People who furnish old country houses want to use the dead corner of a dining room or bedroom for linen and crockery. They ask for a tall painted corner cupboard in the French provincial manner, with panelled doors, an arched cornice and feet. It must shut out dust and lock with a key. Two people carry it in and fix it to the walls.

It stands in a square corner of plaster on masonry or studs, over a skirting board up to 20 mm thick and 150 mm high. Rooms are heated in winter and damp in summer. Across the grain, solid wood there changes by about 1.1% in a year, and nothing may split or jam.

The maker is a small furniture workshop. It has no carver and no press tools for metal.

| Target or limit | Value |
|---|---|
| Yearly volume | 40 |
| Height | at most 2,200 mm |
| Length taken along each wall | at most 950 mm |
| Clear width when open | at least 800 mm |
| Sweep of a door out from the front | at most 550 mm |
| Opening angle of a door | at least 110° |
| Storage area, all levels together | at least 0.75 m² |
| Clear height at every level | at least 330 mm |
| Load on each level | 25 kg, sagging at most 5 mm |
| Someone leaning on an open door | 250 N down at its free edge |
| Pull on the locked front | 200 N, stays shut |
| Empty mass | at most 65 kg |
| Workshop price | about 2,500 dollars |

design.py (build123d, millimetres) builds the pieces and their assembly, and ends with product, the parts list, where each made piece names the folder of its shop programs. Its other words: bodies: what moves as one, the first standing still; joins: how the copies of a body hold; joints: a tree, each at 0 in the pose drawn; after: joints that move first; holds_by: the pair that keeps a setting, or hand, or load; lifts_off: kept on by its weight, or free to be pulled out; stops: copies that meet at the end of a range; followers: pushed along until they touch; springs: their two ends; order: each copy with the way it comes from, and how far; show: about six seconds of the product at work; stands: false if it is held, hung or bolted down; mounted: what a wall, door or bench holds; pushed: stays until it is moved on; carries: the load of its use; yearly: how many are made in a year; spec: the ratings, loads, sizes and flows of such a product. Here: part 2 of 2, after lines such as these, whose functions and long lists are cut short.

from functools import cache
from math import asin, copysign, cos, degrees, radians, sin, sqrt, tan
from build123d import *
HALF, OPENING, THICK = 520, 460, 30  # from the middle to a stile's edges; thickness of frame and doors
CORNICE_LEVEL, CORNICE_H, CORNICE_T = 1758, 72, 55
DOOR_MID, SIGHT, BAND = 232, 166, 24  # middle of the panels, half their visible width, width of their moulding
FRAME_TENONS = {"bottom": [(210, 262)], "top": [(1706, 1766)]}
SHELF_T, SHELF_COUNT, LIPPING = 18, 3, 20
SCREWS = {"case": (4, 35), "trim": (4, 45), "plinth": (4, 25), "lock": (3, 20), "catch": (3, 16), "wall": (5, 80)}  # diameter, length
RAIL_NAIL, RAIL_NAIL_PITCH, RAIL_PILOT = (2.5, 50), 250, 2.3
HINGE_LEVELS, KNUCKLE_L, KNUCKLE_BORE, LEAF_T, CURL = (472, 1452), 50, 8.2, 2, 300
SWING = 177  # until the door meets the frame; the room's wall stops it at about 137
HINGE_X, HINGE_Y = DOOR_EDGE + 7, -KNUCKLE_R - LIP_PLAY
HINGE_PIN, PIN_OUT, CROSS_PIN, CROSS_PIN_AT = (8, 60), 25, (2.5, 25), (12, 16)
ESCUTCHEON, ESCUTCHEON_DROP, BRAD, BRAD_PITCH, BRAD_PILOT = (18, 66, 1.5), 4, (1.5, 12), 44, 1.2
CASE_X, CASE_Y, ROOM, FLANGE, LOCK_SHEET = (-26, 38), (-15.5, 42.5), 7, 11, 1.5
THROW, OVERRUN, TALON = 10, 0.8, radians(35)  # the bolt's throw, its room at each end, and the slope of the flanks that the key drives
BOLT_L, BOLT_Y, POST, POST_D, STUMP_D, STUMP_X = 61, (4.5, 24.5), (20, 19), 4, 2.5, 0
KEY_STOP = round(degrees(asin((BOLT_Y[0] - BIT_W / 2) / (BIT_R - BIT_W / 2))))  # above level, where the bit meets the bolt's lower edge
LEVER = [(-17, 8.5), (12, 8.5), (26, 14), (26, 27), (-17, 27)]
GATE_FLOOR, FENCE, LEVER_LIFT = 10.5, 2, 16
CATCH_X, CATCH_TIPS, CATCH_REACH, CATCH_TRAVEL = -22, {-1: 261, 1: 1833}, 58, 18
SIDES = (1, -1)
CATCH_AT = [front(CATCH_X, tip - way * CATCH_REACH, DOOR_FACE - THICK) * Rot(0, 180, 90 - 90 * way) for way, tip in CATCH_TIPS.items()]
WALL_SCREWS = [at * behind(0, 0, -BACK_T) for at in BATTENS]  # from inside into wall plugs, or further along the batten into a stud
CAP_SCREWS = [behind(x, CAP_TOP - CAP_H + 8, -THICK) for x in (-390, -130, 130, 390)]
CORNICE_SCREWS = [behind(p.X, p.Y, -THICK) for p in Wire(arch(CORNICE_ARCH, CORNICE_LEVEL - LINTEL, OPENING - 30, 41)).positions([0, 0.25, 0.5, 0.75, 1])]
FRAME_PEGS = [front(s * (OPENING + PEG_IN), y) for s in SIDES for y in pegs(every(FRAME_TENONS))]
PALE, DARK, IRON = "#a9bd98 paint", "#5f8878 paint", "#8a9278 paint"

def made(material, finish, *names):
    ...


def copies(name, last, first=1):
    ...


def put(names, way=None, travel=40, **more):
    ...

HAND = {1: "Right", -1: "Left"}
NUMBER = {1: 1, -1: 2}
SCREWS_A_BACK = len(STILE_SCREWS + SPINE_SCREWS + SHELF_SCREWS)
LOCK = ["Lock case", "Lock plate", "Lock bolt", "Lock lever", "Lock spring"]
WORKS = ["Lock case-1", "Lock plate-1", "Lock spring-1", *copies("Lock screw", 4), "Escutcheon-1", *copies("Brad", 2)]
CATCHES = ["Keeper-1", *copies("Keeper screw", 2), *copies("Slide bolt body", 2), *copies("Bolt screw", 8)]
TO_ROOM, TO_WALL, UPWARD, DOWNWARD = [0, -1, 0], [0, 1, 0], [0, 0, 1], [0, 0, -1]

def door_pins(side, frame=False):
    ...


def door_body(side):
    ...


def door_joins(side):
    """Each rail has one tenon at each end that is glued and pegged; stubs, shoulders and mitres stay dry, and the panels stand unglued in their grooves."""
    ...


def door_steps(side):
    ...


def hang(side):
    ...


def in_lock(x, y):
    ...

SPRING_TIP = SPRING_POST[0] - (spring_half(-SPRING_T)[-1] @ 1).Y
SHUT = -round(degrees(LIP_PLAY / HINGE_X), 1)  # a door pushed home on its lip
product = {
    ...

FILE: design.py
    "pieces": {
        **made("pine", PALE, "Right frame stile", "Left frame stile", "Frame top rail", "Frame bottom rail", "Plinth", "Plinth cap", "Cornice"),
        **made("pine", DARK, "Door bottom rail", *[f"{hand} {name}" for hand in HAND.values()
               for name in ("hinge stile", "meeting stile", "top rail", "middle rail", "upper panel", "lower panel")]),
        "Frame peg": {"folder": "peg", "material": "oak", "finish": PALE},
        "Door peg": {"folder": "peg", "material": "oak", "finish": DARK},
        **made("plywood", "pine", "Back", "Deck", "Shelf"),  # pine-faced, left bare
        **made("pine", "pine", "Spine", "Lipping", "Cleat", "Wall batten"),
        **made("structural steel S355", IRON, "Door leaf", "Frame leaf"),
        **made("mild steel S235", IRON, "Finial"),
        **made("steel DC01", DARK, "Escutcheon"),
        **{name: {"bought": "one-lever surface cupboard lock 64 x 80, backset 26, with bow key and keeper", "finish": "blackened steel",
                  "material": "spring steel" if name == "Lock spring" else "steel"} for name in (*LOCK, "Key", "Keeper")},
        "Hinge pin": {"bought": "ISO2338 %gx%g" % HINGE_PIN},
        "Cross pin": {"bought": "wire nail %g x %g" % CROSS_PIN, "material": "steel", "finish": "steel"},
        "Rail nail": {"bought": "round-head nail %g x %g" % RAIL_NAIL, "material": "steel", "finish": IRON},
        "Brad": {"bought": "round-head nail %g x %g" % BRAD, "material": "steel", "finish": DARK},
        **{name: {"bought": "flat slide bolt 70 x 28, bar 10 x 5, with friction spring", "material": "steel", "finish": "blackened steel"} for name in ("Slide bolt body", "Slide bolt")},
        **{f"{name} screw": {"bought": "WOOD %gx%g" % SCREWS[kind]} for name, kind in
           dict(Back="case", Deck="case", Trim="trim", Cleat="trim", Plinth="plinth", Lock="lock", Keeper="lock", Bolt="catch", Wall="wall").items()},
    },
    "bodies": {"case": [], "right door": door_body(1) + WORKS, "left door": door_body(-1) + CATCHES, "key": ["Key-1"], "lock bolt": ["Lock bolt-1"],
               "lever": ["Lock lever-1"], "bottom bolt": ["Slide bolt-1"], "top bolt": ["Slide bolt-2"]},
    "joins": [
        *[[f"Frame {name} rail-1", f"{hand} frame stile-1", "glue"] for name in FRAME_TENONS for hand in HAND.values()],  # on the tenons; the shoulders stay dry
        *[[peg, f"{HAND[1 if at.position.X > 0 else -1]} frame stile-1", "glue"] for peg, at in zip(copies("Frame peg", len(FRAME_PEGS)), FRAME_PEGS)],
        *[["Plinth-1", f"{hand} frame stile-1", "glue"] for hand in HAND.values()],  # over the top 70 of each lap; the seam to the rail stays dry, under the cap
        *[[f"Wall batten-{k + 1}", f"Back-{k // 2 + 1}", "glue"] for k in range(4)],
        ["Cornice-1", "Frame top rail-1", "glue"], ["Plinth cap-1", "Plinth-1", "glue"],
        *[[f"Lipping-{k}", f"Shelf-{k}", "glue"] for k in range(1, SHELF_COUNT + 1)],
        *door_joins(1), *door_joins(-1),
        *[[f"{name}-{k + skip}", f"{leaf} leaf-{k}", "solder"] for k in range(1, 5)  # brazed by torch
          for name, skip, leaf in (("Finial", 0, "Door"), ("Finial", 4, "Frame"), ("Hinge pin", 0, "Frame"))],
        *[[pin, f"{HAND[s]} {wood} stile-1", "press"] for s in SIDES  # nails, driven into pilot holes
          for wood in ("hinge", "frame") for pin in door_pins(s, wood == "frame")],
        *[[brad, "Right meeting stile-1", "press"] for brad in copies("Brad", 2)],  # nailed likewise
        *[[nail, "Frame bottom rail-1", "press"] for nail in copies("Rail nail", 4)],  # likewise
    ],
    "joints": [  # the doors lift off only when they stand open
        {"name": "right door", "type": "hinge", "on": "case", "moves": "right door", "at": [HINGE_X, HINGE_Y, HINGE_LEVELS[0]], "axis": UPWARD, "range": [0, SWING], "lifts_off": True},
        {"name": "left door", "type": "hinge", "on": "case", "moves": "left door", "at": [-HINGE_X, HINGE_Y, HINGE_LEVELS[0]], "axis": DOWNWARD, "range": [SHUT, SWING], "lifts_off": True,
         "after": {"right door": 90, "bottom bolt": CATCH_TRAVEL, "top bolt": CATCH_TRAVEL}},
        {"name": "key", "type": "hinge", "on": "right door", "moves": "key", "at": in_lock(0, 0), "axis": TO_ROOM,
         "range": [-180 - KEY_STOP, 360 + KEY_STOP]},  # with its bit down the key also draws out
        {"name": "lock bolt", "type": "slide", "on": "right door", "moves": "lock bolt", "at": in_lock(*POST), "axis": [-1, 0, 0], "range": [-OVERRUN, THROW + OVERRUN]},
        {"name": "lever", "type": "hinge", "on": "right door", "moves": "lever", "at": in_lock(*POST), "axis": TO_WALL, "range": [0, LEVER_LIFT]},
        *[{"name": name, "type": "slide", "on": "left door", "moves": name, "at": list(at.position), "axis": way, "range": [0, CATCH_TRAVEL],
           "holds_by": [f"Slide bolt body-{k}", f"Slide bolt-{k}"]} for k, name, at, way in zip((1, 2), ("bottom bolt", "top bolt"), CATCH_AT, (UPWARD, DOWNWARD))],
    ],
    "stops": [{"joint": "right door", "at": 0, "between": ["Right meeting stile-1", "Left meeting stile-1"]},
              {"joint": "left door", "at": SHUT, "between": ["Left meeting stile-1", "Frame bottom rail-1"]},
              {"joint": "key", "at": -180 - KEY_STOP, "between": ["Key-1", "Lock bolt-1"]},  # at its other end it meets the thrown bolt
              *[{"joint": "lock bolt", "at": at, "between": ["Lock bolt-1", "Lock case-1"]} for at in (-OVERRUN, THROW + OVERRUN)],
              {"joint": "lever", "at": 0, "between": ["Lock lever-1", "Lock bolt-1"]}],
    "followers": [{"joint": "lever", "between": ["Lock lever-1", "Key-1"], "toward": -1},
                  {"joint": "lock bolt", "between": ["Lock bolt-1", "Key-1"], "pushed": True}],
    "springs": [{"copy": "Lock spring-1", "from": ["right door", in_lock(SPRING_TIP, CASE_Y[1] - LOCK_SHEET)], "to": ["lever", in_lock(SPRING_TIP, LEVER[-1][1])]}],

    "order": [
        put("Right frame stile-1"), put(["Frame top rail-1", "Frame bottom rail-1"], [-1, 0, 0]), put("Left frame stile-1", [-1, 0, 0]),
        put(copies("Frame peg", len(FRAME_PEGS)), TO_ROOM), put("Plinth-1", TO_ROOM), put(copies("Plinth screw", 2), TO_ROOM),
        put(["Plinth cap-1", "Cornice-1"], TO_ROOM), put(copies("Trim screw", len(CAP_SCREWS + CORNICE_SCREWS)), TO_WALL, 50),
        put(copies("Cleat", 4), TO_WALL), put(copies("Cleat screw", 8), TO_WALL, 50), put(copies("Rail nail", 4), TO_ROOM, 55),
        put(copies("Deck", 2), TO_WALL), put(copies("Deck screw", 8), UPWARD), put("Back-1", [1, 1, 0]),
        *[{"group": f"shelf {k}", "steps": [put(f"Shelf-{k}"), put(f"Lipping-{k}", TO_ROOM)]} for k in range(1, SHELF_COUNT + 1)],
        put([f"@shelf {k}" for k in range(1, SHELF_COUNT + 1)], [-1, 1, 0], 700), put("Spine-1", [-1, 1, 0], 100),
        put(copies("Back screw", SCREWS_A_BACK), [1, 1, 0]), put("Back-2", [-1, 1, 0]),
        put(copies("Back screw", 2 * SCREWS_A_BACK, SCREWS_A_BACK + 1), [-1, 1, 0]),
        *[{"group": f"frame hinge {k}", "steps": [put(f"Frame leaf-{k}"), put(f"Hinge pin-{k}", UPWARD), put(f"Finial-{k + 4}", DOWNWARD)]} for k in range(1, 5)],
        *[{"group": f"door hinge {k}", "steps": [put(f"Door leaf-{k}"), put(f"Finial-{k}", UPWARD)]} for k in range(1, 5)],
        put([f"@frame hinge {k}" for k in range(1, 5)], TO_ROOM), *[put(door_pins(s, True), [-s, 0, 0]) for s in SIDES],
        *[put(copies("Wall batten", 2 * NUMBER[s], 2 * NUMBER[s] - 1), [s, 1, 0]) for s in SIDES],
        *[put(copies("Wall screw", 2 * NUMBER[s], 2 * NUMBER[s] - 1), [-s, -1, 0], 85) for s in SIDES],  # in the room, before the doors are hung
        {"group": "left door", "steps": [*door_steps(-1), put("Keeper-1", TO_WALL), put(copies("Keeper screw", 2), TO_WALL)]}, hang(-1),
        *[step for k, way in ((1, 1), (2, -1)) for step in (  # they are screwed on with the door open and the bolts drawn
            put([f"Slide bolt body-{k}", f"Slide bolt-{k}"], path=[[0, 0, way * 160], [DOOR_MID, 0, 0], [0, -100, 0]]),
            put(copies("Bolt screw", 4 * k, 4 * k - 3), path=[[0, 30, 0], [DOOR_MID, 0, way * 160], [0, -100, 0]]))],
        {"group": "right door", "steps": [*door_steps(1), put([f"{name}-1" for name in LOCK], TO_WALL), put(copies("Lock screw", 4), TO_WALL),
                                          put("Escutcheon-1", TO_ROOM), put(copies("Brad", 2), TO_ROOM)]}, hang(1),
        put("Key-1", TO_ROOM, 50, turn={"at": in_lock(0, 0), "axis": TO_ROOM, "angle": -90}),
    ],
    "show": [{"move": {"key": 180}, "seconds": 0.7}, {"move": {"key": 0}, "seconds": 0.7}, {"move": {"right door": 110}, "seconds": 1.2},
             {"move": {"bottom bolt": CATCH_TRAVEL, "top bolt": CATCH_TRAVEL}, "seconds": 0.4}, {"move": {"left door": 110}, "seconds": 1.2},
             {"move": {"left door": 0}, "seconds": 1}, {"move": {"bottom bolt": 0, "top bolt": 0}, "seconds": 0.4}, {"move": {"right door": 0}, "seconds": 1}],
    "carries": [{"on": [board], "newtons": 250} for board in ["Deck-1", *copies("Shelf", SHELF_COUNT)]],
    # Its weight stands on its three feet; the screws in the walls only keep it from tipping when the doors are open
    "stands": False, "mounted": copies("Wall screw", 2 * len(WALL_SCREWS)),
    "spec": {"size": [2 * (HALF + CORNICE_T), None, 1970], "work": [{"drive": "key", "by": "finger", "out": "lock bolt", "travel": THROW, "newtons": 10}],
             "loads": [{"joint": "key", "newton_metres": 2}, {"on": "Right meeting stile-1", "newtons": 250, "way": DOWNWARD}]},
}
